**Kick-off: semi-electric home care bed**

Families who nurse one person at home need a bed that sits the patient up by motor and is set to the carer's height by hand. Dealers will sell and rent it. We plan 2,000 a year at a middle price, so cost matters but does not rule.

What it has to do:

- Carry 2,000 N spread over the deck, and 1.5 times that without yielding.
- Raise the back to at least 50 degrees and the thighs to at least 25, from a handset. No motor may pull a section shut on a hand.
- Bring the deck under the mattress down to 425 mm or lower, and lift it at least 180 mm from there. One carer does this from one place, fully loaded, with under 100 N of hand force. The height must hold when the carer lets go.
- Have half-length side rails that drop out of the way. Raised, they stand 220 mm above the mattress. Openings in a rail, and from it to the head panel with the back flat, stay under 120 mm. A rail takes 500 N sideways or 750 N down without yielding.
- Come with a mattress, and also take customers' own, up to 2,030 x 914 x 152 mm.
- Roll, and lock in place.
- Hang a drainage bag and other accessories, 5 kg each.
- Go up a house stair in pieces no longer than 1.45 m (mattress apart), and weigh under 110 kg complete.

It plugs into a 120 V household socket (NEMA 5-15), stands in a bedroom and is wiped down with disinfectant.

We are a mid-sized maker of steel care furniture. We cut, bend, machine, weld and coat metal, and work board. Regular suppliers cover mouldings, castings, sintered and cold-formed parts, springs, upholstery, electrical drives and standard hardware.

**Design reasoning**

I start with the loads. Of the 2,000 N I put 900 N on the back and 600 N on the legs. I allow 102 kg for the bed itself, so each caster carries about (204 + 102) / 4 = 77 kg. Bought 76 mm twin-wheel casters rated at 100 kg rolling will do, two of them with brakes.

The stair decides the layout. A one-piece frame would be over 2.1 m long, so I split it near the middle and hang each half on a bed end. The side tubes are 30 x 40 x 3 mm in S355. Solid 23 x 33 mm spigots, welded into the foot half, slide into the head half and take two M8 screws a side. Bolting the frame to the ends would mean holding it up while someone finds the holes. Instead, 6 mm hook plates drop 11 mm over two studs at each corner, and an M6 screw stops them lifting off. The studs are staggered by 6 mm, so an end hooks on by one face only.

**Lifting four corners from one handle**

Each end stands on two 32 x 24 mm legs sliding in 40 x 32 mm posts. One choice is a screw in every post. That needs four screws and nuts, with bevel gears at every corner. I prefer one upright screw in the middle of each end. Its nut draws in two wire ropes, which run under sheaves in the beam and up to the tops of the legs. Pulling a leg's top down lifts the post on it. This takes two screws and four identical bevel gears, and a shaft under the bed links the ends to one crank at the foot.

With the load even, each rope pulls (2,000 + 1,000) / 4 = 750 N. A 3.2 mm rope breaks at 8.9 kN, twelve times that, and the sheaves bend it round 58 mm, 18 times its diameter.

The screw is Tr 18 x 4. Its lead angle is atan(4 / (π x 16)) = 4.5 degrees, well under the friction angle of about 8.8 degrees at a coefficient of 0.15, so it holds without a brake. Both ends together need 3,000 x 4 / 2π = 1.9 N·m before friction, or 17 N on a 110 mm crank. The thread passes on about a third of the work, which makes 52 N. Gears and sheaves should bring it to about 60 N. The price is 52.5 turns for the full 210 mm.

At full height the leg still has 278 mm between the buttons at the post's mouth and the plastic cap on its own top, which keeps it upright.

The link shaft must clip in by hand between the two ends. Two 14 mm tubes therefore meet in a sleeve, where one slides against a spring, and their slotted ends slip over pins on the gearbox shafts. A cross screw with a lock nut holds the other tube in the sleeve.

**A deck that is only ever pushed**

A motor pinned to the back section would pull it down as well as push it up, and the brief forbids that. I use a bought dual actuator whose pushers press on cams. Each pair of cams turns a 25 mm torque tube, and two arms with nylon rollers lift the section from below in tracks. Weight brings it down. The actuator's seats are 581 mm apart, which places the tubes.

The back is heaviest when flat. Its moment is 900 N x 398 mm = 358 N·m. The rollers stand 645 mm from the hinge, so they carry 555 N on 400 mm arms. The cam's lever is 95 x cos 34° = 79 mm, and the pusher gives 555 x 400 / 79 = 2,810 N. I estimate 3,730 N with the section's own weight and the rails on it. Friction comes on top, against a rating of 6,000 N.

Limit switches end the back's travel at 60 degrees. Pins in the tracks stop it at 64 if someone hauls it up by a rail, so the motor never drives the rollers onto them. The calf section follows the knee on two steel stays.

**Rails and the mattress between them**

The rails tilt with the back section, so they stay beside the patient. Each is a welded loop of 16 x 3 mm tube with uprights at 90 mm pitch, leaving 74 mm openings. Two chromed rods of 42CrMo4 slide in 120 mm sleeves, and a sprung pin in a groove holds the rail up. The sleeves leave 916 mm between them for a 914 mm mattress. The bracket passes the frame with 25 mm to spare for fingers. With the back flat, the rail ends 55 mm from the head panel.

I choose a 2,030 x 880 x 118 mm foam mattress, because each millimetre of foam comes off the rail's height above it.

**Making and building it**

At 2,000 a year most of the bed is sawn stock tube and laser-cut plate, drilled and welded in jigs and powder coated. That asks for stock sections, room for the torch, and 0.4 mm of play on pins in coated holes. Tools pay where one shape repeats. All four gearbox halves are one die casting with draft and a flat parting. The four gears are one sintered part whose teeth leave along the axis. Eight sheaves, four rollers and sixteen guide buttons are moulded with thin, even walls. Pins and studs are cold headed. The bed-end panels are routed board under a formed aluminium band.

I buy the actuator with its handset, the casters, swaged ropes, thrust bearings, index plungers, clips, screws and mattress.

Weldments are coated first. Then each end gets its buttons, legs, casters, screw, ropes, sheaves and gearbox, and last its panels and band. The deck sections and torque tubes are pinned to the frame, the frame is hooked to the ends with the shaft clipped between, and the safety screws go in. Rails and mattress come last.

**Check against the brief**

- *Load:* met on paper when spread. Each side tube sees 1,500 x 2,210 / 8 = 414 N·m, or 114 MPa. With everything 125 mm in from the mattress's edge I estimate 320 MPa of 355. The brief doesn't ask for 2,000 N on one point of one side tube at mid-length, but a heavy person may sit down there: just beyond the spigot that gives 1,000 N x 980 mm / 3,635 mm³ = 270 MPa, and 404 at 1.5 times, before the cross members share any. The side tubes must be made stronger beyond the spigot for that, and the 320 MPa, too near yield for an estimate, worked out in full.
- *Angles:* met, 60 and 32 degrees. Pusher forces are to be measured on the first bed.
- *No motor pulls a section shut:* met for the pull, as the actuator is ordered with pushers that are open on their outer side, so that they can't draw the cams back. Missed for a hand on the side tubes: the deck still lands on them by weight, and hands must be kept off that line. The flat deck must rest 25 mm clear of the side tubes, on stops out of reach. The stops, hinges and lift arms have to be worked out for that. The deck's own tubes then carry the load from stop to stop, and must be checked for it.
- *Height:* met, 385 to 595 mm, or 410 to 620 mm with that gap. A tall carer would like more, but the screw in the low foot end has no room for it.
- *Hand force:* about 60 N, to be tested.
- *Holding:* met by the thread, missed if a rope breaks. There is no second rope or pawl, so a broken rope drops its corner. A second rope must run beside each one, able to hold the corner alone. The wider sheaves, nuts and leg tops that it needs between the panels have to be worked out.
- *Rail height:* met, with 257 mm above our mattress and 223 mm above one of 152 mm. The thicker one sets the rail's length: 35 mm less would leave 188 mm above it. Dropped, the rail lies 14 mm below the top of our mattress, which meets the brief.
- *Openings:* met, 74 mm in the rail and 55 mm from it to the head panel. Bolted 95 mm further down the back, the rail would leave 150 mm and miss the limit, so its bracket has holes for one place only.
- *Rail strength:* not shown yet. The lever above the sleeves is 279 mm. With a 2 mm wall and rods in S355 I estimate 398 MPa at the head corner, over that steel's 355. The 3 mm wall raises the tube's section modulus from 275 to 341 mm³, which leaves 398 x 275 / 341 = 321 MPa. The rods keep their 398, and their latch groove, 33 mm up the 120 mm sleeve, sees 398 x 33 / 120 x 402 / 98 = 449 MPa. They are therefore of quenched and tempered 42CrMo4, which yields at 650 MPa or more. The tube's 321 MPa rests on an estimate and is within a tenth of yield, so the loop needs a full calculation, and a stronger tube if that fails. For 750 N down there is no sum yet: the single latch pin, the rods and the bracket have to be calculated before release. The rail is to be tested.
- *Mattress sizes:* met, with 1 mm a side at 914.
- *Rolling and locking:* met, with two brakes on one long side.
- *Accessories:* met. There are bolted hangers on both sides and three studs under the foot member, where 50 N is a small load.
- *Pieces:* the larger frame half is 1,285 mm, which meets the limit once the actuator that bridges the joint is taken off. The link shaft would miss it at 2.13 m, so its sleeve is held by a screw, not a pressed pin. The screw comes out with a hex key and a 7 mm spanner, which leaves 1.16 m at most. The sleeve's spring is then loose and must be kept with it.
- *Mass:* about 102 kg of the 110 allowed, to be weighed. It isn't settled, as the second ropes, deck stops and stronger side tubes come on top and must be added up.
- *Mains:* met, with a NEMA 5-15 plug and 24 V motors.
- *Disinfectant:* the coating is to be tested.
- *Price:* not costed.

The model that follows still lacks the gap under the flat deck and the second ropes. Both hold up its release, as do the side tubes and the open sums for the rails.

design.py (build123d, millimetres) builds the pieces and their assembly, and ends with product, the parts list, where each made piece names the folder of its shop programs. Its other words: bodies: what moves as one, the first standing still; joins: how the copies of a body hold; joints: a tree, each at 0 in the pose drawn; stops: copies that meet at the end of a range; loops: pins that close a linkage; couples: gears, screws, belts and cables; rolls: how it runs on the floor; springs: their two ends; cables: drawn only; order: each copy with the way it comes from, and how far; show: about six seconds of the product at work; along: threaded on before the wire is fixed; carries: the load of its use; yearly: how many are made in a year; spec: the ratings, loads, sizes and flows of such a product; aside: pushed off its place meanwhile. Part 1 of 3:

FILE: design.py
from math import asin, atan2, cos, degrees, hypot, isclose, radians, sin, sqrt, tan

from build123d import *


PLATE = 5                    # arms, cams, hinge plates, lugs and stays
PLAY = 0.4                   # off every pin that runs in a coated hole
TIGHT = 0.06                 # knurls, ribs and grip rings stand further proud than this
SLIP = 0.15                  # off pieces that are only pushed in, and are shut in by their neighbours
GAP = 0.5                    # between faces that pass each other
SIDE_PLAY = 1                # between weldments that span the bed

# Bed ends. Box tubes are (wide, high, wall).
END_X, POST_Y = 1105, 422
HEAD_TOP, FOOT_TOP = 777, 730
POST, POST_Z, POST_MITRE = (40, 32, 2), 182, 35
LEG, LEG_Z, LEG_LENGTH = (32, 24, 2), 84, 561
LEG_HOLES, LEG_HOLE = (142, 165), 6
DROP, RISE = 55, 155         # height travel below and above this setting
OVERRUN = 3                  # the posts' slots are longer, so that the end stops don't load the ropes
ANCHOR_Z, ANCHOR, TONGUE, EYE_R = LEG_Z + LEG_LENGTH, (30, 22, 8), 12, 8.5  # the plate on each leg that its rope hangs from
BUTTON_Z, BUTTON_D, BUTTON_OFFSET, BUTTON_HEAD = 200, 6, 8, 1.7
BUTTON_TIP, BUTTON_BARB, BUTTON_SLIT = 3.8, 0.3, 1.4
STUD_AT = ((-3, 340), (3, 390))  # outward from the post's centre, and height: staggered, so that an end hooks on by one face only
STUD_D, STUD_SPIGOT, STUD_PLATE, HOOK_T = 12, (8, 3), (28, 84, 4), 6
STUD_LENGTH = HOOK_T + 2 * SIDE_PLAY
LOCK_Z, LOCK_HOLE, LOCK_THREAD = 358, 8, 6  # safety screw
INNER_Y = POST_Y - POST[1] / 2
BEAM, BEAM_Z = (40, 20, 3), 427
FLOOR_Z, BEAM_TOP = BEAM_Z + BEAM[2], BEAM_Z + BEAM[1]
TOP_BAR = (40, 15, 2)        # a channel, open downward
PANEL_T, PANEL_Y, PANEL_R = 4, 438, 23
CLIP_Y, CLIP, CLIP_R = (-320, -147, 0, 147, 320), (32, 18, 1.5), 2
CLIP_SPAN = POST[0] + 2 * PANEL_T + 2 * CLIP[2] + 3
PANEL_Z = BEAM_TOP + CLIP[2]
BAND, BAND_Y, BAND_R = (52.5, 5.5, 1.5), 440, 25  # lips shallow enough for the corners
BAND_SCREWS, BAND_HOLE, BAND_PILOT = (-370, -150, 150, 370), 4.5, 3.3
TAB, TAB_RUN, TAB_STEP = (18, 26, 1), 4, BAND_Y - POST_Y - POST[1] / 2
GUIDE = (30, 5)              # flats that keep the lift nut from turning
CASTER_D, CASTER_WIDTH, CASTER_TRAIL, CASTER_HOOD = 76, 52, 20, 16
STEM_D, STEM_LENGTH, STEM_HOLE = 11.1, 30, 11.2  # the standard 7/16 inch grip-ring stem
SOCKET, SOCKET_PROUD = (27, 19, 2), 2.5  # bar: wide, high, corner radius
CAP_DEPTH, CAP_TOP, CAP_DRAFT, CAP_THREAD = 20, 2, 0.55, 5

GEAR_Z = 367
THREAD_D, LEAD, JOURNAL, SHAFT_D = 18, 4, 9.98, 9.9  # Tr 18 x 4, lead angle 4.5 degrees; its flanks are left plain
TOP_JOURNAL, SCREW_BUSH = (11.8, 10), (20, 4)
SCREW_HOLE, SHAFT_HOLE = 20.1, 10.2
THRUST, THRUST_WASHER = (10, 24, 9), (10.5, 20, 2)  # 51100, whose seat has 1 more bore; ISO 7089 M10
NUT, NUT_BOSS, NUT_WING, NUT_Z = (29, 64, 30), 26, 10, 470 + DROP
STOP_PIN = (5, 28)           # across the screw, below and above the nut's travel
STOP_Z = (NUT_Z - DROP - STOP_PIN[0] / 2, NUT_Z + RISE + NUT[2] + STOP_PIN[0] / 2)
CABLE_D, CABLE_Y, CABLE_HOLE = 3.2, (23, 398), 8.5  # each rope rises to the nut and to a leg; both holes pass its stud
ROPE_STOP, ROPE_STUD, ROPE_STUD_PROUD = (12, 10), (8, 30), 14  # swaged ends; the stud's nut levels that corner by 2.5 either way
ROPE_SHANK = (8, 7.5, 1.5)   # under the stop's head, in the anchor plate's eye: across, long, lead-in
SHEAVE_D, SHEAVE_GROOVE, SHEAVE_FLANGE, SHEAVE_Z, WHEEL_WIDTH = 64, 55, 4.5, 463, 14  # the beam's floor keeps a slack rope in its groove
CABLE_R, LUG_T = (SHEAVE_GROOVE + CABLE_D) / 2, 3
SHEAVE_Y = (CABLE_Y[0] + CABLE_R, CABLE_Y[1] - CABLE_R)
AXLE_D, RIVET_TAIL = 10, 7
MODULE, TEETH, BACKLASH = 2, 14, 0.25
GEAR_FRONT, GEAR_BACK, GEAR_HUB, GEAR_END, GEAR_PIN_AT, GEAR_PIN = 9, 20.5, 18, 27.5, 24, 3
GEAR_PITCH_R = MODULE * TEETH / 2
GEAR_TIP_R = GEAR_PITCH_R + MODULE * cos(radians(45))
CASE_R, CASE_WALL, CASE_END, CASE_DRAFT, FLANGE_DRAFT = 20, 3, 37.5, 2, 0.55
CASE_SCREWS, FLANGE_SCREWS, FLANGE_HOLE, FLANGE = (26, 34), (11, 21), 5.5, (17, 38, 4)
SHAFT_END, CROSS_AT, CROSS_HOLE, DRIVE_PIN = 60, 50, 4.2, (4, 18)
DRIVE_TUBE, DRIVE_SLEEVE, DRIVE_GAP, SLEEVE_LENGTH, SLEEVE_PIN, SLEEVE_SCREW = (14, 2), (18, 1.8), 30, 200, 75, 50
FORK_LENGTH, FORK_PRONG, FORK_BORE, PIN_SLOT = 30, 9, 10.6, 4.4  # the shaft's slotted ends rock 2 degrees on their stubs
SHAFT_SHORTENS, SHAFT_LENGTHENS = 24, 5
SHAFT_SPRING = (13.5, 1.4, 16, 88)  # outside, wire, active coils, free length
CRANK_HUB, CRANK_LENGTH, CRANK_ANGLE = (18, 4, 26), 110, -14
GRIP_D, GRIP_LENGTH = 16, 66

# Frame
FRAME, FRAME_Y, FRAME_Z, FRAME_END = (30, 40, 3), 380, 400, 1080
FRAME_IN, FRAME_OUT, FRAME_TOP = FRAME_Y - FRAME[0] / 2, FRAME_Y + FRAME[0] / 2, FRAME_Z + FRAME[1] / 2
SPLIT_X, SPLIT_GAP, JOINT_BOLTS = 15, 3, (-80, -7)
SPIGOT, SPIGOT_X, SPIGOT_NOSE = (23, 33, 3), (-160, 125), (15, 4)  # solid bar: wide, high, corner radius; its lead-in
CROSS, CROSS_X = (20, 25, 1.5), (-1060, -890, 440, 1060)
HOOK_BACK, HOOK_TIP, HOOK_DROP, HOOK_BRIDGE = 75, 20, 11, 19
HANGER_X, HANGER_STUD = 327, (40, -29)
FRAME_TAB, FRAME_TAB_Z, END_STUD_Y = (70, 34), 415.5, (-256, 167, 217)
SPARE_HOLES = (703, 854)
PIN_D, BOLT_D, BOLT_HOLE = 10, 8, 9

# Deck: each motor turns a torque tube, whose arms roll in tracks under the back or thigh section
DECK, DECK_Y = (30, 20, 2), FRAME_Y  # seat and thigh sides stand SIDE_PLAY further in, between the hinge plates
DECK_Z = FRAME_TOP + DECK[1] / 2
DECK_IN, DECK_OUT, DECK_TOP = DECK_Y - DECK[0] / 2, DECK_Y + DECK[0] / 2, DECK_Z + DECK[1] / 2
BACK_ANGLE, BACK_MAX, KNEE_MAX = 20, 60, 32
BACK_STOP = BACK_MAX + 4     # the tracks' stop pins stand beyond the limit switch, so that the motor never drives the rollers onto them
BACK_X, THIGH_X, THIGH_Z, KNEE_X = -190, 45, 394, 345
TUBE_LEAD, HINGE_CLEAR, HINGE_LENGTH = 12, 25, 80
BACK_LENGTH, CALF_LENGTH, BOW_R = 795, 695, 90
SEAT_END, THIGH_START = 10, 65
SLAT = (40, 15, 1.5)
BACK_SLATS, SEAT_SLATS = range(60, 700, 125), (-150, -30)
THIGH_SLATS, CALF_SLATS = (125, 210, 295), (390, 505, 620, 760, 880)
STAY_FOOT, STAY_TIP, STAY_WIDTH = (572, 396), (720, DECK_Z), 20
KEEPER_D, KEEPER_WIDTH, KEEPER_HEIGHT, KEEPER_R, KEEPER_HOLE = 8, 400, 80, 20, 8.5
TRACK, BACK_TRACK, THIGH_TRACK = (36, 22, 2.5), (390, 680), (190, 308)
ROLLER_D, ARM_Y, BACK_ARM, KNEE_ARM = 30.4, 326, 400, 150
ROLLER_Z, TRACK_Y = DECK_TOP - SLAT[1] - TRACK[0] / 2, ARM_Y + PLATE / 2 + 3 * SIDE_PLAY + TRACK[1]
TRACK_STOP, TRACK_STOP_HIGH = 6, 15  # spring pin across the back's track; above the channel's back
TORQUE_TUBE, TORQUE_X, TORQUE_SPAN = (25, 3), -435, 581  # the standard seats of a dual actuator
TORQUE_HALF, TORQUE_PIN, BUSH_FLANGE, BUSH_LENGTH = FRAME_IN - 5.5, 12, 2.5, 10
HUB_R, NOSE_R, CAM_LENGTH, CAM_WAIST, CAM_Y = 20, 32, 95, 18, (142, 158)
ACTUATOR_Y, PUSHER, PUSH_DEPTH = 150, (92, 30, 80), 53

# Half rails: along the back section from its hinge, and above the deck tube's centre
RAIL_TUBE, RAIL_R, RAIL_PITCH = (16, 3), 45, 90
RAIL_AT, RAIL_TOP, RAIL_SHORT, RAIL_TALL = 423, 377, 340, 407  # 55 from the head panel, and 223 above a mattress of 152
ROD_D, ROD_TAP, ROD_SCREW_HOLE = 16, 5, 6
RAIL_Y, SLEEVE_AT = 470, (RAIL_AT + 1.5 * RAIL_PITCH, RAIL_AT - 1.5 * RAIL_PITCH)  # a standard mattress of 914 fits between
RAIL_LUG, CLAMP_AT = (40, 62, 16), (680, 240)
CARRIER, EAR_R, FINGER_GAP = (40, 8), 21, 25  # carrier and knob pass the frame with room for a finger
CARRIER_Y, CLAMP_Z = FRAME_OUT + FINGER_GAP + CARRIER[0] / 2, -RAIL_LUG[2] / 2
SLEEVE, SLEEVE_BORE, SLEEVE_HEIGHT = (24, 4), 17, 120
LATCH_GROOVE = (10, 6)       # round the guide rods: core, width
PLUNGER_PIN, PLUNGER_THREAD, PLUNGER_REACH, PLUNGER_STROKE = 5, 10, 17, 5  # a standard index plunger M10 x 1
PLUNGER_NOSE = LATCH_GROOVE[0] / 2 + PLUNGER_STROKE + 0.2
PLUNGER_SEAT = PLUNGER_NOSE + PLUNGER_REACH
BOSS_D, BOSS_START, BOSS_HOLE = 16, 9.5, 10.5
SLEEVE_Z = RAIL_TOP - RAIL_TALL + RAIL_TUBE[0] / 2
LATCH_AT = 30                # above the sleeve's lower end
RAIL_DROP = RAIL_TALL - RAIL_TUBE[0] - SLEEVE_HEIGHT
PENDANT, PENDANT_AT = (50, 18, 135), 30

MATTRESS, MATTRESS_FOOT, MATTRESS_R = (2030, 880, 118), 1035, 22
HEM_Z, HEM, HEM_HIGH, STRAP_X, STRAP_WIDTH = 44, 2, 12, 765, 38

BASE = (Align.CENTER, Align.CENTER, Align.MIN)
UNDER = (Align.CENTER, Align.CENTER, Align.MAX)


def roller_arm_angle(offset, drop, deck_angle, length):
    """How far a lift arm stands above level. Its tube lies offset along and drop below the roller's line through the hinge."""
    a = radians(deck_angle)
    return deck_angle + degrees(asin((offset * sin(a) + drop[0] * cos(a) + drop[1]) / length))


def back_arm_angle(angle):
    return roller_arm_angle(BACK_X - TORQUE_X, (DECK_Z - FRAME_Z, ROLLER_Z - DECK_Z), angle, BACK_ARM)


def knee_arm_angle(angle):
    return roller_arm_angle(TORQUE_X + TORQUE_SPAN - THIGH_X, (THIGH_Z - FRAME_Z, ROLLER_Z - THIGH_Z), angle, KNEE_ARM)


def back_roller_at(angle):
    """How far from the hinge the rollers stand in their tracks."""
    a = radians(angle)
    return (BACK_X - TORQUE_X) * cos(a) - (DECK_Z - FRAME_Z) * sin(a) + BACK_ARM * cos(radians(back_arm_angle(angle)) - a)


def pusher_reach(cam_angle):
    """Where a pusher stands, outward from its torque tube, with the cam so far from plumb."""
    return CAM_LENGTH * sin(radians(cam_angle))


BACK_TURN = back_arm_angle(BACK_ANGLE) - back_arm_angle(0)
BACK_FULL, KNEE_FULL = back_arm_angle(BACK_MAX) - back_arm_angle(0), knee_arm_angle(KNEE_MAX) - knee_arm_angle(0)
CAM_STARTS = (-34, -27)      # from plumb with the deck flat, where the load is greatest: 4500 N on the back's pusher, with friction
CAM_ANGLES = (CAM_STARTS[0] + BACK_TURN, CAM_STARTS[1])
TRACK_STOP_AT = round(back_roller_at(BACK_STOP) - (ROLLER_D + TRACK_STOP) / 2 - GAP, 1)


def box_section(size):
    wide, high, wall = size
    with BuildSketch() as section:
        RectangleRounded(wide, high, 2 * wall)
        RectangleRounded(wide - 2 * wall, high - 2 * wall, wall, mode=Mode.SUBTRACT)
    return section.sketch


def ring_section(size):
    with BuildSketch() as section:
        Circle(size[0] / 2)
        Circle(size[0] / 2 - size[1], mode=Mode.SUBTRACT)
    return section.sketch


def channel_section(size):
    wide, high, wall = size
    with BuildSketch() as section:
        Rectangle(wide, high, align=(Align.CENTER, Align.MIN))
        with Locations((0, wall)):
            Rectangle(wide - 2 * wall, high, align=(Align.CENTER, Align.MIN), mode=Mode.SUBTRACT)
    return section.sketch


def cross_bore(d, length=100):
    """A hole along y."""
    Cylinder(d / 2, length, rotation=(90, 0, 0), mode=Mode.SUBTRACT)


def cross_slot(span, width):
    """A slot along x between two centres, cut through along y."""
    with BuildPart() as slot:
        with BuildSketch(Plane.XZ):
            with Locations((sum(span) / 2, 0)):
                SlotCenterToCenter(span[1] - span[0], width)
        extrude(amount=50, both=True)
    return slot.part


def tube_along_x(section, start, end, holes=()):
    """A length of tube with holes (x, z, d) across it."""
    with BuildPart() as tube:
        with BuildSketch(Plane.YZ.offset(start)):
            add(section)
        extrude(amount=end - start)
        for x, z, d in holes:
            with Locations((x, 0, z)):
                cross_bore(d)
    return tube.part


def turned(*points):
    """A round piece from its half profile (r, z)."""
    with BuildPart() as piece:
        with BuildSketch(Plane.XZ):
            Polygon(*points, align=None)
        revolve(axis=Axis.Z)
    return piece.part


def u_path(width, height, radius, toe=0):
    """A centre line in the XZ plane: level at z = 0, down at both sides, and inward again by toe."""
    half = [(width / 2, 0), (width / 2, -height)] + ([(width / 2 - toe, -height)] if toe else [])
    with BuildLine(Plane.XZ) as path:
        FilletPolyline(*[(-x, z) for x, z in reversed(half)], *half, radius=radius)
    return path.wire()


def bent(section, path):
    """A section swept along a path in the XZ plane, its width in that plane."""
    with BuildPart() as piece:
        way = path % 0
        with BuildSketch(Plane(path @ 0, x_dir=Vector(0, 1, 0).cross(way), z_dir=way)):
            add(section)
        sweep(path=path)
    return piece.part


def lever(length, root_r, tip_r):
    """The outline round two circles on the x axis."""
    lean = asin((root_r - tip_r) / length)
    a, b = (root_r * sin(lean), root_r * cos(lean)), (length + tip_r * sin(lean), tip_r * cos(lean))
    with BuildSketch() as outline:
        with BuildLine():
            Line(a, b)
            ThreePointArc(b, (length + tip_r, 0), (b[0], -b[1]))
            Line((b[0], -b[1]), (a[0], -a[1]))
            ThreePointArc((a[0], -a[1]), (-root_r, 0), a)
        make_face()
    return outline.sketch


def plate(outline, *holes, thickness=PLATE):
    """A flat piece about z = 0, with holes (x, y, d)."""
    with BuildPart() as piece:
        with BuildSketch():
            add(outline)
            for x, y, d in holes:
                with Locations((x, y)):
                    Circle(d / 2, mode=Mode.SUBTRACT)
        extrude(amount=thickness / 2, both=True)
    return piece.part


# ---------------------------------------------------------------- bed ends

def post_holes():
    """(point on the wall, way in, diameter); the inner wall faces -y."""
    x, y = POST[0] / 2, POST[1] / 2
    holes = [((s * x, 0, BUTTON_Z), (-s, 0, 0), BUTTON_D) for s in (1, -1)]
    holes += [((s * BUTTON_OFFSET, s * y, BUTTON_Z), (0, -s, 0), BUTTON_D) for s in (1, -1)]
    return holes + [((0, -y, LOCK_Z), (0, 1, 0), LOCK_HOLE)]


def post_top(top):
    return top - BAND[2] - POST[1] / 2 * tan(radians(POST_MITRE))


SLOT_Z, SLOT_WIDTH, SLOT_R = ANCHOR_Z - RISE - OVERRUN, TONGUE + 2, 3.5


def make_post(top):
    with BuildPart() as post:
        with BuildSketch(Plane.XY.offset(POST_Z)):
            add(box_section(POST))
        extrude(amount=top - POST_Z)
        split(bisect_by=Plane((0, 0, post_top(top)), z_dir=(0, tan(radians(POST_MITRE)), 1)), keep=Keep.BOTTOM)
        for at, way, d in post_holes():
            with Locations(Plane(at, z_dir=way)):
                Cylinder(d / 2, 6, mode=Mode.SUBTRACT)
        # The anchor plate's tongue runs in this slot, whose end keeps the leg in when the bed end is carried
        with BuildSketch(Plane.XZ):
            with Locations((0, SLOT_Z)):
                RectangleRounded(SLOT_WIDTH, top, SLOT_R, align=(Align.CENTER, Align.MIN))
        extrude(amount=POST[1], mode=Mode.SUBTRACT)
    return post.part


def make_head_post():
    return make_post(HEAD_TOP)


def make_foot_post():
    return make_post(FOOT_TOP)


def make_leg():
    with BuildPart() as leg:
        with BuildSketch(Plane.XY.offset(LEG_Z)):
            add(box_section(LEG))
        extrude(amount=LEG_LENGTH)
        with Locations(*[(0, 0, z) for z in LEG_HOLES]):
            Cylinder(LEG_HOLE / 2, POST[0], rotation=(0, 90, 0), mode=Mode.SUBTRACT)
    return leg.part


EYE_Y = CABLE_Y[1] - POST_Y


def make_anchor_plate():
    # Welded on top of the leg and dressed flush; the rope hangs by its end stop in the tongue's eye
    with BuildSketch() as outline:
        RectangleRounded(*ANCHOR[:2], 3)
        Rectangle(TONGUE, -EYE_Y, align=(Align.CENTER, Align.MAX))
        with Locations((0, EYE_Y)):
            Circle(EYE_R)
        fillet(outline.vertices().filter_by(lambda v: isclose(abs(v.X), TONGUE / 2)), 1)
    return plate(outline.sketch, (0, EYE_Y, CABLE_HOLE), (0, 0, CAP_THREAD), thickness=ANCHOR[2])


def leg_cap_outside():
    with BuildPart() as outside:
        with BuildSketch():
            RectangleRounded(POST[0] - 2 * POST[2] - 0.6, POST[1] - 2 * POST[2] - 0.6, 4.5)
        extrude(amount=CAP_DEPTH + CAP_TOP, taper=CAP_DRAFT)
    return outside.part


def leg_cap_room():
    """For the leg's end, the anchor plate's tongue and the screw."""
    with BuildPart() as room:
        with BuildSketch():
            RectangleRounded(LEG[0] + GAP, LEG[1] + GAP, 3.5)
            Rectangle(TONGUE + 4, POST[1], align=(Align.CENTER, Align.MAX))
        extrude(amount=CAP_DEPTH, taper=CAP_DRAFT)
        Cylinder((CAP_THREAD + GAP) / 2, CAP_DEPTH + CAP_TOP, align=BASE)
    return room.part


def make_leg_cap():
    # A hood over the leg's top, which glides in the post
    with BuildPart() as cap:
        add(leg_cap_outside())
        add(leg_cap_room(), mode=Mode.SUBTRACT)
    return cap.part


def button_slits():
    with BuildPart() as slits:
        add(turned((0, -0.5), (1.9, -0.5), (2.1, BUTTON_TIP + 1), (0, BUTTON_TIP + 1)))
        with PolarLocations(0, 2, angular_range=180):
            Box(BUTTON_D + 2, BUTTON_SLIT, BUTTON_TIP + 1, align=BASE)
    return slits.part


def make_guide_button():
    """Four barbed fingers snap through the post's wall from inside; the leg rides up the head's slope."""
    r, barb, wall = (BUTTON_D - SLIP) / 2, BUTTON_D / 2 + BUTTON_BARB, POST[2] + SLIP
    with BuildPart() as button:
        add(turned((0, -BUTTON_HEAD), (3, -BUTTON_HEAD), (5, -0.8), (5, 0), (r, 0), (r, wall), (barb, wall), (barb, wall + 0.3), (r - 0.2, BUTTON_TIP), (0, BUTTON_TIP)))
        add(button_slits(), mode=Mode.SUBTRACT)
    return button.part


def make_caster_socket():
    # Lies against one wall of the leg and is welded round its proud end
    with BuildPart() as socket:
        with BuildSketch(Plane.XY.offset(-SOCKET_PROUD)):
            with Locations((0, GAP)):
                RectangleRounded(*SOCKET)
            Circle(STEM_HOLE / 2, mode=Mode.SUBTRACT)
        extrude(amount=SOCKET_PROUD + STEM_LENGTH)
    return socket.part


STUD_R, SPIGOT_R = (STUD_D - GAP) / 2, STUD_SPIGOT[0] / 2 - 0.1
STUD_PROFILE = [(0, -STUD_SPIGOT[1]), (SPIGOT_R, -STUD_SPIGOT[1]), (SPIGOT_R, 0), (STUD_R, 0), (STUD_R, STUD_LENGTH),
                (10, STUD_LENGTH), (10, STUD_LENGTH + 2.5), (8.5, STUD_LENGTH + 4), (0, STUD_LENGTH + 4)]


def make_stud():
    """The frame's hook plate hangs on it."""
    return turned(*STUD_PROFILE)


def make_stud_plate():
    # Both studs are plug-welded from behind; then it is welded to the post round its edge, with the bead below its face
    with BuildSketch() as outline:
        with Locations((0, (STUD_AT[0][1] + STUD_AT[1][1]) / 2 - LOCK_Z)):
            RectangleRounded(*STUD_PLATE[:2], 4)
    return plate(outline.sketch, (0, 0, LOCK_HOLE), *[(x, z - LOCK_Z, STUD_SPIGOT[0]) for x, z in STUD_AT], thickness=STUD_PLATE[2])

BEAM_HOLES = [(i * FLANGE_SCREWS[0], j * FLANGE_SCREWS[1]) for i in (-1, 1) for j in (-1, 1)]


def make_beam():
    with BuildPart() as beam:
        add(tube_along_x(channel_section(BEAM), -INNER_Y, INNER_Y))
        Hole(SHAFT_HOLE / 2)
        with Locations(*[(y, x) for x, y in BEAM_HOLES]):
            Hole(FLANGE_HOLE / 2)
    return beam.part


TOP_BAR_HOLES = [(0, SCREW_HOLE), *[(y, BAND_PILOT) for y in BAND_SCREWS], *[(s * CABLE_Y[1], 22) for s in (-1, 1)]]


def make_top_bar():
    # Joins the posts under the band and holds the lift screw's bush; its notched ends let the legs in and out
    with BuildPart() as bar:
        add(tube_along_x(channel_section(TOP_BAR), -INNER_Y, INNER_Y))
        for y, d in TOP_BAR_HOLES:
            with Locations((y, 0, 0)):
                Hole(d / 2)
    return bar.part

def make_panel_clip():
    """Lies across the beam; its ends are the tabs that hold both panels."""
    wide, high, t = CLIP
    with BuildPart() as clip:
        Box(CLIP_SPAN, wide, high, align=BASE)
        fillet(clip.edges().filter_by(Axis.Y).group_by(Axis.Z)[0], 2 * t)
        with BuildPart(mode=Mode.SUBTRACT) as room:
            with Locations((0, 0, t)):
                Box(CLIP_SPAN - 2 * t, wide, high, align=BASE)
            fillet(room.edges().filter_by(Axis.Y).group_by(Axis.Z)[0], t)
        fillet(clip.edges().filter_by(Axis.X).group_by(Axis.Z)[-1], CLIP_R)
        Hole(SCREW_HOLE / 2)
    return clip.part


TAB_SLOPE = degrees(atan2(TAB_STEP, TAB_RUN))


def make_band_tab():
    """Welded to the post; it laps the band's lower end."""
    wide, long, t = TAB
    flat, lean = (long - TAB_RUN) / 2, t * tan(radians(TAB_SLOPE / 2))
    with BuildPart() as tab:
        with BuildSketch(Plane.XZ) as side:
            Polygon((-flat - TAB_RUN, 0), (-TAB_RUN, 0), (0, TAB_STEP), (flat, TAB_STEP), (flat, TAB_STEP + t),
                    (-lean, TAB_STEP + t), (-TAB_RUN - lean, t), (-flat - TAB_RUN, t), align=None)
            for x, r in ((-TAB_RUN - lean, t), (-TAB_RUN, 2 * t), (-lean, 2 * t), (0, t)):
                fillet(side.vertices().filter_by(lambda v: abs(v.X - x) < 1e-6), r)
        extrude(amount=wide / 2, both=True)
    return tab.part


def guide_length(top):
    return top - BAND[2] - TOP_BAR[1] - PANEL_Z


def make_guide(top):
    with BuildPart() as guide:
        Box(GUIDE[1], GUIDE[0], guide_length(top), align=BASE)
    return guide.part


def make_head_guide():
    return make_guide(HEAD_TOP)


def make_foot_guide():
    return make_guide(FOOT_TOP)


def panel_height(top):
    return top - BAND[2] - GAP - PANEL_Z


def make_panel(top):
    with BuildPart() as panel:
        with BuildSketch() as outline:
            Rectangle(2 * PANEL_Y, panel_height(top), align=(Align.CENTER, Align.MIN))
            fillet(outline.vertices().group_by(Axis.Y)[-1], PANEL_R)
        extrude(amount=PANEL_T)
    return panel.part


def make_head_panel():
    return make_panel(HEAD_TOP)


def make_foot_panel():
    return make_panel(FOOT_TOP)


def band_outline():
    """The channel's section about the middle of its depth; x points to the inside of the bends."""
    wide, deep, t = BAND
    half = [(-deep / 2, wide / 2), (deep / 2, wide / 2), (deep / 2, wide / 2 - t), (t - deep / 2, wide / 2 - t)]
    return half + [(x, -y) for x, y in reversed(half)]


def make_band(top):
    """The top of the band is z = 0."""
    deep = BAND[1]
    path = Pos(0, 0, -deep / 2) * u_path(2 * BAND_Y - deep, top - BEAM_TOP - deep / 2, BAND_R - deep / 2)
    with BuildSketch() as section:
        Polygon(*band_outline(), align=None)
    with BuildPart() as band:
        add(bent(section.sketch, path))
        with Locations(*[(y, 0, 0) for y in BAND_SCREWS]):
            Hole(BAND_HOLE / 2, 2 * BAND[2])
    return band.part


def make_head_band():
    return make_band(HEAD_TOP)


def make_foot_band():
    return make_band(FOOT_TOP)


# ---------------------------------------------------------------- height drive

SCREW_FOOT, SHOULDER_Z = GEAR_Z + GEAR_FRONT, FLOOR_Z + THRUST[2] + THRUST_WASHER[2]


def screw_top(top):
    return top - BAND[2] - 1


def thread_top(top):
    return screw_top(top) - TOP_JOURNAL[1]


SCREW_PINS = [(0, GEAR_Z + GEAR_PIN_AT, GEAR_PIN), *[(0, z, STOP_PIN[0]) for z in STOP_Z]]


def make_lift_screw(top):
    # Its lower shoulder stands on a washer that backs the thrust bearing, and its top runs in a bush
    low, high, end = JOURNAL / 2, TOP_JOURNAL[0] / 2, screw_top(top)
    with BuildPart() as screw:
        add(turned((0, SCREW_FOOT), (low - 0.5, SCREW_FOOT), (low, SCREW_FOOT + 0.5), (low, SHOULDER_Z), (THREAD_D / 2, SHOULDER_Z),
                   (THREAD_D / 2, thread_top(top)), (high, thread_top(top)), (high, end - 0.5), (high - 0.5, end), (0, end)))
        for x, z, d in SCREW_PINS:
            with Locations((x, 0, z)):
                cross_bore(d)
    return screw.part


def make_head_screw():
    return make_lift_screw(HEAD_TOP)


def make_foot_screw():
    return make_lift_screw(FOOT_TOP)


BUSH_HIGH = TOP_JOURNAL[1] + GAP


def make_screw_bush():
    # Shut in between the screw's upper shoulder and the band
    return make_ring(SCREW_BUSH[0] - 2 * SCREW_BUSH[1], SCREW_BUSH[0], BUSH_HIGH)


def make_lift_nut():
    # The ropes' studs hang in its wings; its boss passes between the sheaves
    with BuildPart() as nut:
        Box(NUT[0], NUT_BOSS, NUT[2], align=BASE)
        with Locations((0, 0, NUT[2])):
            Box(*NUT[:2], NUT_WING, align=UNDER)
        Hole(THREAD_D / 2)
        with Locations((0, -CABLE_Y[0]), (0, CABLE_Y[0])):
            Hole(CABLE_HOLE / 2)
    return nut.part


def make_sheave_lug():
    # A pair stands in the beam and carries a sheave's pin
    with BuildSketch() as outline:
        with Locations((0, FLOOR_Z - SHEAVE_Z)):
            Rectangle(26, SHEAVE_Z - FLOOR_Z + 12, align=(Align.CENTER, Align.MIN))
        fillet(outline.vertices().group_by(Axis.Y)[-1], 10)
        fillet(outline.vertices().group_by(Axis.Y)[0], 2.5)
    return plate(outline.sketch, (0, 0, AXLE_D), thickness=LUG_T)


def make_wheel(d, groove):
    # Hub, web and rim of even thickness, about z = 0
    half, web, bore, hub, rim = WHEEL_WIDTH / 2, 1.5, AXLE_D / 2, AXLE_D / 2 + 2.5, min(d, groove) / 2 - 2.2
    side = [(bore, half), (hub, half), (hub + 0.2, web), (rim - 0.2, web)]
    side += [(rim, half), (d / 2 - 0.1, half), (d / 2, 0)] if groove == d else [(rim, SHEAVE_FLANGE), (d / 2, SHEAVE_FLANGE), (d / 2, 3), (groove / 2, 1), (groove / 2, 0)]
    with BuildPart() as wheel:
        add(turned(*side, *[(r, -z) for r, z in reversed(side[:-1])]))
        fillet(wheel.edges().filter_by(GeomType.CIRCLE).filter_by(lambda e: isclose(abs(e.arc_center.Z), web)), 0.7)
    return wheel.part


def make_sheave():
    return make_wheel(SHEAVE_D, SHEAVE_GROOVE)


def make_roller():
    return make_wheel(ROLLER_D, ROLLER_D)


def rivet_profile(length, set_head=True):
    """A shoulder rivet: the shoulder ends at z = 0, the tail is upset behind the plate."""
    r, tail, upset = (AXLE_D - PLAY) / 2, RIVET_TAIL / 2 - 0.15, 5
    body = [(tail, 0), (r, 0), (r, length), (7.5, length), (7.5, length + 2), (6.5, length + 3), (0, length + 3)]
    if set_head:
        return [(0, -PLATE - 2.5), (upset, -PLATE - 2.5), (upset, -PLATE), (tail, -PLATE), *body]
    end = -PLATE - 2.5 * (upset / tail) ** 2
    return [(0, end), (tail, end), *body]


def make_wheel_rivet():
    return turned(*rivet_profile(WHEEL_WIDTH + 2 * GAP))


def make_grip_rivet():
    return turned(*rivet_profile(GRIP_LENGTH + 2 * GAP))


def make_bevel_gear(pin_hole=True):
    # A mitre gear with its apex at the origin
    pitch_r, tip_r, back_r = GEAR_PITCH_R, GEAR_TIP_R, GEAR_PITCH_R * sqrt(2)
    tip_z, base_r = 2 * pitch_r - tip_r, back_r * cos(radians(20))

    def involute(r):
        return sqrt((r / base_r) ** 2 - 1) - atan2(sqrt(r * r - base_r * base_r), base_r)

    def flank(r, side):
        root_draft = 0.012 * max(base_r - r, 0)
        a = (radians(90) * MODULE + BACKLASH) / (2 * back_r) + involute(max(r, base_r)) - involute(back_r) - root_draft
        return r * cos(a) - back_r, side * r * sin(a)

    radii = (back_r - 1.25 * MODULE, back_r, back_r + 1.3 * MODULE)
    with BuildSketch(Plane((pitch_r, 0, pitch_r), x_dir=(1, 0, -1), z_dir=(1, 0, 1))) as heel:
        with BuildLine():
            flanks = [ThreePointArc(*[flank(r, side) for r in radii]) for side in (1, -1)]
            for end in (0, 1):
                Line(flanks[0] @ end, flanks[1] @ end)
        make_face()
    with BuildPart() as gap:
        loft([heel.sketch.faces()[0].transform_geometry(Matrix([[k, 0, 0, 0], [0, k, 0, 0], [0, 0, k, 0]])) for k in (0.5, 1.35)])
    with BuildPart() as gear:
        add(turned((AXLE_D / 2, GEAR_FRONT), (tip_r * GEAR_FRONT / tip_z, GEAR_FRONT), (tip_r, tip_z), (tip_r, GEAR_BACK),
                   (GEAR_HUB / 2, GEAR_BACK), (GEAR_HUB / 2, GEAR_END), (AXLE_D / 2, GEAR_END)))
        fillet(gear.edges().filter_by(GeomType.CIRCLE).group_by(Axis.Z)[-2].sort_by(SortBy.RADIUS)[0], 0.8)
        with PolarLocations(0, TEETH):
            add(gap.part, mode=Mode.SUBTRACT)
        if pin_hole:
            with Locations((0, 0, GEAR_PIN_AT)):
                cross_bore(GEAR_PIN)
    return gear.part


CASE_LEAN, CASE_HIGH, CASE_ROOM = tan(radians(CASE_DRAFT)), BEAM_Z - GEAR_Z, GEAR_END + 0.3
FLANGE_HOLES = [(FLANGE_SCREWS[0], s * FLANGE_SCREWS[1]) for s in (-1, 1)]
CASE_BOSSES = [(s * CASE_SCREWS[0], CASE_SCREWS[1]) for s in (-1, 1)]


def gearbox_rooms(cored=False):
    # The rooms of both gears, the shafts' bearings and the screw holes
    r, bore = CASE_R - CASE_WALL, SHAFT_HOLE / 2
    with BuildPart() as rooms:
        add(turned((0, 0), (r, 0), (r - CASE_ROOM * CASE_LEAN, CASE_ROOM), (0, CASE_ROOM)), rotation=(0, 90, 0))
        add(turned((0, 0), (r - 1, 0), (r - 1, CASE_ROOM), (bore, CASE_ROOM + 0.3), (bore, CASE_HIGH), (0, CASE_HIGH)))
        with BuildSketch(Plane.YZ):
            Circle(bore + cored)
        extrude(amount=CASE_END, taper=3 * cored)
        with BuildSketch(Plane.YZ):
            with Locations(*CASE_BOSSES):
                Circle(2.25)
        extrude(amount=CASE_WALL)
    return rooms.part


def make_gearbox_half(cored=False):
    """Die-cast along x; two like halves close round the gears. The shaft's bearing is cored small, then drilled."""
    lean, high, wall, boss = CASE_LEAN, CASE_HIGH, CASE_ROOM + CASE_WALL, SHAFT_HOLE / 2 + CASE_WALL + 0.5
    with BuildPart() as half:
        add(turned((0, 0), (CASE_R, 0), (CASE_R - wall * lean, wall), (boss + 2, wall + 2), (boss, CASE_END), (0, CASE_END)), rotation=(0, 90, 0))
        add(turned((0, 0), (CASE_R - 1, 0), (CASE_R - 1, wall), (boss, wall + 4), (boss, high - 1), (0, high - 1)))
        with BuildSketch(Plane.YZ) as web:
            Polygon((-14, 8), (14, 8), (FLANGE[1], high - 18), (FLANGE[1], high - 1), (-FLANGE[1], high - 1), (-FLANGE[1], high - 18), align=None)
            with Locations(*CASE_BOSSES):
                Circle(7)
        extrude(amount=CASE_WALL)
        with BuildPart():
            with BuildSketch(Plane.XY.offset(high)):
                Polygon((0, -FLANGE[1]), (FLANGE[0], 8 - FLANGE[1]), (FLANGE[0], FLANGE[1] - 8), (0, FLANGE[1]), align=None)
                with Locations(*FLANGE_HOLES):
                    Circle(FLANGE_HOLE / 2, mode=Mode.SUBTRACT)
            extrude(amount=-2 * FLANGE[2])
            split(bisect_by=Plane(Pos(FLANGE_SCREWS[0], 0, high - FLANGE[2]) * Rot(0, -FLANGE_DRAFT, 0)))
        split(bisect_by=Plane.YZ)
        add(gearbox_rooms(cored), mode=Mode.SUBTRACT)
    return half.part


HUB_START = CASE_END + GAP
HUB_END = HUB_START + CRANK_HUB[2]
GEAR_SHAFT = (-SHAFT_END, HUB_END, [(-CROSS_AT, 0, DRIVE_PIN[0]), (-GEAR_PIN_AT, 0, GEAR_PIN), (CROSS_AT, 0, CROSS_HOLE)])
HEAD_SHAFT = (-CASE_END, SHAFT_END, [(-GEAR_PIN_AT, 0, GEAR_PIN), (CROSS_AT, 0, DRIVE_PIN[0])])
SPACER = (-GEAR_FRONT, CASE_ROOM - 0.2)
DRIVE_END = END_X - CROSS_AT + FORK_PRONG - FORK_LENGTH
FORK_SLOT = (FORK_LENGTH - FORK_PRONG + (PIN_SLOT - DRIVE_PIN[0]) / 2, FORK_LENGTH + PIN_SLOT)
SLEEVE_SLOT = (SLEEVE_PIN - SHAFT_SHORTENS + (PIN_SLOT - DRIVE_PIN[0]) / 2, SLEEVE_PIN + SHAFT_LENGTHENS)
DRIVE_TUBE_HOLES = [(SLEEVE_PIN, 0, DRIVE_PIN[0]), (SLEEVE_SCREW, 0, CROSS_HOLE)]  # both tubes are alike: the foot's takes the pin, the head's the screw
DRIVE_SLEEVE_HOLES = [(-SLEEVE_SCREW, 0, CROSS_HOLE)]


def make_stub_shaft(start, end, holes):
    with BuildSketch() as section:
        Circle(SHAFT_D / 2)
    return tube_along_x(section.sketch, start, end, holes)


def make_gear_shaft():
    return make_stub_shaft(*GEAR_SHAFT)


def make_head_shaft():
    # Has no outer stub
    return make_stub_shaft(*HEAD_SHAFT)


def make_gear_spacer():
    # Lies between a shaft's gear and the far half of its case, so that no push on the shaft draws the gear into mesh
    return tube_along_x(ring_section((DRIVE_TUBE[0], (DRIVE_TUBE[0] - SHAFT_HOLE) / 2)), *SPACER)


def make_drive_tube():
    return tube_along_x(ring_section(DRIVE_TUBE), DRIVE_GAP, DRIVE_END, DRIVE_TUBE_HOLES)


def make_drive_fork():
    # Welded to a drive tube's outer end on a mandrel; it slips over a gearbox's stub and cross pin
    with BuildPart() as fork:
        add(tube_along_x(ring_section((CRANK_HUB[0], (CRANK_HUB[0] - FORK_BORE) / 2)), 0, FORK_LENGTH))
        add(cross_slot(FORK_SLOT, PIN_SLOT), mode=Mode.SUBTRACT)
    return fork.part


def make_drive_sleeve():
    # Screwed to the head's tube, so that the shaft can be parted for the stair; the foot's tube and its pin slide in it against a spring, so the shaft clips in by hand and follows the frame
    with BuildPart() as sleeve:
        add(tube_along_x(ring_section(DRIVE_SLEEVE), -SLEEVE_LENGTH / 2, SLEEVE_LENGTH / 2, DRIVE_SLEEVE_HOLES))
        add(cross_slot(SLEEVE_SLOT, PIN_SLOT), mode=Mode.SUBTRACT)
    return sleeve.part


def make_shaft_spring():
    outside, wire = SHAFT_SPRING[:2]
    return make_ring(outside - 2 * wire, outside, 2 * DRIVE_GAP)


def make_crank_hub():
    return tube_along_x(ring_section((CRANK_HUB[0], (CRANK_HUB[0] - SHAFT_HOLE) / 2)), HUB_START, HUB_END, GEAR_SHAFT[2][-1:])


def make_crank_arm():
    return plate(lever(CRANK_LENGTH, 15, 9.5), (0, 0, CRANK_HUB[0] + 0.2), (CRANK_LENGTH, 0, RIVET_TAIL))


def make_crank_grip():
    return tube_along_x(ring_section((GRIP_D, (GRIP_D - AXLE_D) / 2)), 0, GRIP_LENGTH)


# ---------------------------------------------------------------- frame

JOINT_HOLES = [(x, 0, BOLT_HOLE) for x in JOINT_BOLTS]
THIGH_HOLE = (THIGH_X, THIGH_Z - FRAME_Z, PIN_D)
HEAD_SIDE = (-FRAME_END, SPLIT_X - SPLIT_GAP, [(TORQUE_X, 0, TORQUE_PIN), *JOINT_HOLES])
FOOT_SIDE = (SPLIT_X, FRAME_END, [THIGH_HOLE, (TORQUE_X + TORQUE_SPAN, 0, TORQUE_PIN), (HANGER_X, 0, BOLT_HOLE),
                                 (STAY_FOOT[0], STAY_FOOT[1] - FRAME_Z, PIN_D), *[(x, 0, BOLT_HOLE) for x in SPARE_HOLES]])


def make_head_side():
    return tube_along_x(box_section(FRAME), *HEAD_SIDE)


def make_foot_side():
    return tube_along_x(box_section(FRAME), *FOOT_SIDE)


def make_spigot():
    """Welded in the foot side; the head side slides over its tapered nose and is screwed to it."""
    with BuildSketch() as section:
        RectangleRounded(*SPIGOT)
    (long, deep), tip = SPIGOT_NOSE, SPIGOT_X[0]
    with BuildPart() as spigot:
        add(tube_along_x(section.sketch, *SPIGOT_X, [THIGH_HOLE, *[(x, 0, BOLT_D) for x in JOINT_BOLTS]]))
        for plane, across in zip((Plane.XY, Plane.XZ), SPIGOT):
            with BuildSketch(plane):
                Polygon((tip, across / 2 - deep), (tip + 2 * long, across / 2 + deep), (tip, across / 2 + deep), align=None)
                mirror(about=Plane.XZ)
            extrude(amount=SPIGOT[1], both=True, mode=Mode.SUBTRACT)
    return spigot.part


def make_cross_member():
    return tube_along_x(box_section(CROSS), -FRAME_IN, FRAME_IN)


def make_end_member():
    # The cross member at the foot, with three studs under it for accessories
    with BuildPart() as member:
        add(make_cross_member())
        with Locations(*[(y, 0, 0) for y in END_STUD_Y]):
            Cylinder(STUD_SPIGOT[0] / 2, CROSS[1], align=UNDER, mode=Mode.SUBTRACT)
    return member.part


def make_frame_tab():
    # Stands out from the frame beside the knee hinge
    with BuildSketch() as outline:
        Rectangle(*FRAME_TAB, align=(Align.CENTER, Align.MIN))
        fillet(outline.vertices().group_by(Axis.Y)[-1], 15)
    return plate(outline.sketch)


def make_hook_plate():
    """Drawn about the post's centre at the height of the frame's; two slots drop over the studs."""
    (low_x, low), (high_x, high) = slots = [(x, z - FRAME_Z) for x, z in STUD_AT]
    r, top, heel = STUD_D / 2, high + STUD_D / 2 + HOOK_BRIDGE, FRAME[1] / 2 - 2 * FRAME[2]
    lips, toe = [z - HOOK_DROP + r for _, z in slots], low - HOOK_DROP - r - 8
    with BuildSketch() as outline:
        Polygon((-HOOK_BACK, top), (-HOOK_BACK, -heel), (-42, -heel), (-28, toe), (low_x - r, toe),
                (low_x - r, lips[0]), (HOOK_TIP, lips[0]), (HOOK_TIP, top), align=None)
        for x, z in slots:
            with Locations((x, z - HOOK_DROP / 2)):
                SlotCenterToCenter(HOOK_DROP, STUD_D, rotation=90, mode=Mode.SUBTRACT)
        with Locations((high_x, high - HOOK_DROP)):
            Rectangle(HOOK_TIP, STUD_D, align=(Align.MIN, Align.CENTER), mode=Mode.SUBTRACT)
        fillet([v for v in outline.vertices() if abs(v.X) > 2 * r or isclose(v.Y, toe) or (v.X > 0 and any(isclose(v.Y, z) for z in lips))], 3)
    return plate(outline.sketch, (0, LOCK_Z - FRAME_Z, LOCK_THREAD), thickness=HOOK_T)


HANGER_LENGTH = hypot(*HANGER_STUD)


def make_bag_hanger():
    # An accessory, such as the hook of a drainage bag, is bolted to its lower hole
    return plate(lever(HANGER_LENGTH, 12.5, 10), (0, 0, BOLT_HOLE), (HANGER_LENGTH, 0, BOLT_HOLE))


def pin_profile(d, grip, clip, tail):
    """A headed pin, z = 0 under its head, with a groove (diameter, width) for an E-clip beyond the grip."""
    r, groove, end = (d - PLAY) / 2, clip[0] / 2, -grip - clip[1] - tail
    return [(0, end), (r - 0.6, end), (r, end + 1), (r, -grip - clip[1]), (groove, -grip - clip[1]), (groove, -grip), (r, -grip),
            (r, 0), (d / 2 + 2.5, 0), (d / 2 + 2.5, 1.5), (d / 2 + 1, 3), (0, 3)]


SMALL_CLIP, LARGE_CLIP = (8, 16, 1), (10, 20, 1.2)  # DIN 6799: groove, outside, thickness
PIVOT_PIN = (PIN_D, PLAY + PLATE + SIDE_PLAY + DECK[0] + GAP, (SMALL_CLIP[0], SMALL_CLIP[2] + 0.05), 3)
SHEAVE_PIN = (AXLE_D, WHEEL_WIDTH + 2 * LUG_T + 3 * GAP, *PIVOT_PIN[2:])

TUBE_PIN = (TORQUE_PIN, FRAME[0] + GAP, (LARGE_CLIP[0], LARGE_CLIP[2] + 0.05), 14)


def make_pivot_pin():
    return turned(*pin_profile(*PIVOT_PIN))


def make_sheave_pin():
    return turned(*pin_profile(*SHEAVE_PIN))


def make_tube_pin():
    return turned(*pin_profile(*TUBE_PIN))


# ---------------------------------------------------------------- deck

SHORT_IN = DECK_IN - SIDE_PLAY
SEAT_SIDE = (BACK_X - TUBE_LEAD, SEAT_END, [(BACK_X, 0, PIN_D)])
THIGH_SIDE = (THIGH_START, KNEE_X + TUBE_LEAD, [(KNEE_X, 0, PIN_D)])
BACK_BOW = BACK_LENGTH - HINGE_CLEAR

CALF_BOW = (CALF_LENGTH - HINGE_CLEAR, [(CALF_LENGTH + KNEE_X - STAY_TIP[0], 0, PIN_D)])
STAY_LENGTH = hypot(STAY_TIP[0] - STAY_FOOT[0], STAY_TIP[1] - STAY_FOOT[1])


def make_bow(length, holes=(), keeper=False):
    """A U of box tube hanging from z = 0, with holes (depth, height, d) through both legs."""
    with BuildPart() as bow:
        add(bent(box_section(DECK), u_path(2 * DECK_Y, length, BOW_R)))
        for depth, y, d in holes:
            with Locations((0, y, -depth)):
                Cylinder(d / 2, 4 * DECK_Y, rotation=(0, 90, 0), mode=Mode.SUBTRACT)
        if keeper:
            with Locations(*[(s * KEEPER_WIDTH / 2, DECK[1] / 2, 0) for s in (-1, 1)]):
                cross_bore(KEEPER_HOLE, DECK[1])
    return bow.part


def make_back_bow():
    return make_bow(BACK_BOW)


def make_calf_bow():
    return make_bow(*CALF_BOW, keeper=True)


def make_seat_side():
    return tube_along_x(box_section(DECK), *SEAT_SIDE)


def make_thigh_side():
    return tube_along_x(box_section(DECK), *THIGH_SIDE)


def make_slat():
    return tube_along_x(box_section(SLAT), -DECK_IN, DECK_IN)


def make_short_slat():
    return tube_along_x(box_section(SLAT), -SHORT_IN, SHORT_IN)


def make_track(span):
    """A channel for an arm's roller."""
    return tube_along_x(channel_section(TRACK), (span[0] - span[1]) / 2, (span[1] - span[0]) / 2)


TRACK_STOP_X = sum(BACK_TRACK) / 2 - TRACK_STOP_AT


def make_back_track():
    """A pin across its lower end stops the roller, so that the back can't be pulled far past its highest setting."""
    with BuildPart() as track:
        add(make_track(BACK_TRACK))
        with Locations((TRACK_STOP_X, 0, TRACK_STOP_HIGH)):
            cross_bore(TRACK_STOP)
    return track.part


def make_thigh_track():
    return make_track(THIGH_TRACK)


def make_hinge_plate():
    return plate(lever(HINGE_LENGTH, DECK[1] / 2, 6), (0, 0, PIN_D))


def make_thigh_lug():
    high = DECK_Z - THIGH_Z
    with BuildSketch() as outline:
        Polygon((-12, -12), (12, -12), (55, high - 10), (55, high + 5), (18, high + 5), (-12, 10), align=None)
        fillet(outline.vertices(), 6)
    return plate(outline.sketch, (0, 0, PIN_D))


def make_stay():
    return plate(lever(STAY_LENGTH, STAY_WIDTH / 2, STAY_WIDTH / 2), (0, 0, PIN_D), (STAY_LENGTH, 0, PIN_D))


def make_keeper():
    with BuildSketch() as section:
        Circle(KEEPER_D / 2)
    return bent(section.sketch, u_path(KEEPER_WIDTH, KEEPER_HEIGHT, KEEPER_R))


def make_torque_tube():
    return tube_along_x(ring_section(TORQUE_TUBE), -TORQUE_HALF, TORQUE_HALF)


def make_tube_bush():
    """Shut in between the torque tube and the pin's clip."""
    r = TORQUE_TUBE[0] / 2 - TORQUE_TUBE[1] - SLIP
    return turned((TORQUE_PIN / 2, BUSH_FLANGE), (TORQUE_TUBE[0] / 2, BUSH_FLANGE), (TORQUE_TUBE[0] / 2, 0), (r, 0),
                  (r, 2 - BUSH_LENGTH), (r - 0.7, -BUSH_LENGTH), (TORQUE_PIN / 2 + 0.1, -BUSH_LENGTH), (TORQUE_PIN / 2, 0))


def make_arm(length):
    return plate(lever(length, HUB_R + 1, 11), (0, 0, TORQUE_TUBE[0] + 0.2), (length, 0, RIVET_TAIL))


def make_back_arm():
    return make_arm(BACK_ARM)


def make_knee_arm():
    return make_arm(KNEE_ARM)


def make_cam():
    """A lever whose round nose hangs in the actuator's pusher."""
    with BuildSketch() as outline:
        Circle(HUB_R)
        with Locations((CAM_LENGTH, 0)):
            Circle(NOSE_R)
        neck = CAM_LENGTH - NOSE_R + 4
        Polygon((0, HUB_R - 1), (0, 1 - HUB_R), (neck, -CAM_WAIST / 2), (neck, CAM_WAIST / 2), align=None)
        fillet(outline.vertices().filter_by(lambda v: 0 < v.X < CAM_LENGTH and abs(v.Y) > 1), 3)
    return plate(outline.sketch, (0, 0, TORQUE_TUBE[0] + 0.2))


# ---------------------------------------------------------------- half rails

RAIL_LENGTH, BOW_WIDTH = 9 * RAIL_PITCH, 5 * RAIL_PITCH
RAIL_TOE = (RAIL_LENGTH - BOW_WIDTH) / 2
COPE = 4                     # a notched tube ends so far short of the centre of the one that it meets
ROD_X, ROD_LENGTH = RAIL_AT - SLEEVE_AT[1], RAIL_TALL - RAIL_TUBE[0]


def make_rail_loop():
    """The top of the rail, whose ends turn down and back to the bow."""
    with BuildPart() as loop:
        add(bent(ring_section(RAIL_TUBE), u_path(RAIL_LENGTH, RAIL_SHORT, RAIL_R, RAIL_TOE - COPE)))
        with Locations(*[(s * BOW_WIDTH / 2, 0, -RAIL_SHORT) for s in (-1, 1)]):
            Cylinder(RAIL_TUBE[0] / 2, RAIL_R, mode=Mode.SUBTRACT)
        with Locations((-ROD_X, 0), (ROD_X, 0)):
            Cylinder(ROD_SCREW_HOLE / 2, RAIL_R, mode=Mode.SUBTRACT)
    return loop.part


def make_rail_bow():
    """The second and seventh uprights and the low tube between them, drawn upside down."""
    with BuildPart() as bow:
        add(bent(ring_section(RAIL_TUBE), u_path(BOW_WIDTH, RAIL_TALL - COPE, RAIL_R)))
        with Locations((0, 0, -RAIL_TALL)):
            Cylinder(RAIL_TUBE[0] / 2, RAIL_LENGTH, rotation=(0, 90, 0), mode=Mode.SUBTRACT)
        with Locations((-ROD_X, 0), (ROD_X, 0)):
            Cylinder(ROD_SCREW_HOLE / 2, RAIL_R, mode=Mode.SUBTRACT)
    return bow.part


def make_upright(span):
    return tube_along_x(ring_section(RAIL_TUBE), COPE, span - COPE, [(x, 0, RAIL_TUBE[0]) for x in (0, span)])


def make_short_upright():
    return make_upright(RAIL_SHORT)


def make_long_upright():
    return make_upright(RAIL_TALL)


ROD_TAP_DEPTH, ROD_DRILL_DEPTH = 12, 16


def make_guide_rod():
    """Tapped at both ends; when the rail is up the plunger enters the groove, however the rod is turned."""
    with BuildPart() as rod:
        Cylinder(ROD_D / 2, ROD_LENGTH, align=BASE)
        with Locations(Plane.XY.offset(ROD_LENGTH), Plane.YX):
            Hole(ROD_TAP / 2, ROD_TAP_DEPTH)
            Hole(2.1, ROD_DRILL_DEPTH)
        with Locations((0, 0, LATCH_AT - LATCH_GROOVE[1] / 2)):
            add(make_ring(LATCH_GROOVE[0], 2 * ROD_D, LATCH_GROOVE[1]), mode=Mode.SUBTRACT)
    return rod.part


def make_sleeve(latch=False):
    """Both sleeves are drilled out in one jig after they are welded to the carrier."""
    with BuildPart() as sleeve:
        with BuildSketch():
            Circle(SLEEVE[0] / 2)
            Circle(SLEEVE_BORE / 2, mode=Mode.SUBTRACT)
        extrude(amount=SLEEVE_HEIGHT)
        if latch:
            with Locations((0, SLEEVE[0] / 2, LATCH_AT)):
                cross_bore(BOSS_HOLE, SLEEVE[0])
    return sleeve.part


def make_latch_sleeve():
    return make_sleeve(latch=True)


def make_plunger_boss():
    """Notched to the latch sleeve, whose axis is y, and tapped for the plunger."""
    with BuildPart() as boss:
        with BuildSketch(Plane.YZ.offset(BOSS_START)):
            Circle(BOSS_D / 2)
            Circle(PLUNGER_THREAD / 2, mode=Mode.SUBTRACT)
        extrude(amount=PLUNGER_SEAT - BOSS_START)
        cross_bore(SLEEVE[0])
    return boss.part


def make_carrier():
    """A strip beside the back section, with an ear round each sleeve; x runs from the hinge, y outward."""
    wide, reach, ear = CARRIER[0], RAIL_Y - CARRIER_Y, 40
    start, end = min(CLAMP_AT) - RAIL_LUG[0] / 2, max(CLAMP_AT) + RAIL_LUG[0] / 2
    with BuildSketch() as outline:
        with Locations(((start + end) / 2, 0)):
            Rectangle(end - start, wide)
        with Locations(*[(x, wide / 2) for x in SLEEVE_AT]):
            Trapezoid(2 * ear, reach + EAR_R - wide / 2, 55, align=(Align.CENTER, Align.MIN))
        fillet(outline.vertices(), 6)
    return plate(outline.sketch, *[(x, reach, SLEEVE[0] + 0.2) for x in SLEEVE_AT], *[(x, 0, BOLT_HOLE) for x in CLAMP_AT], thickness=CARRIER[1])
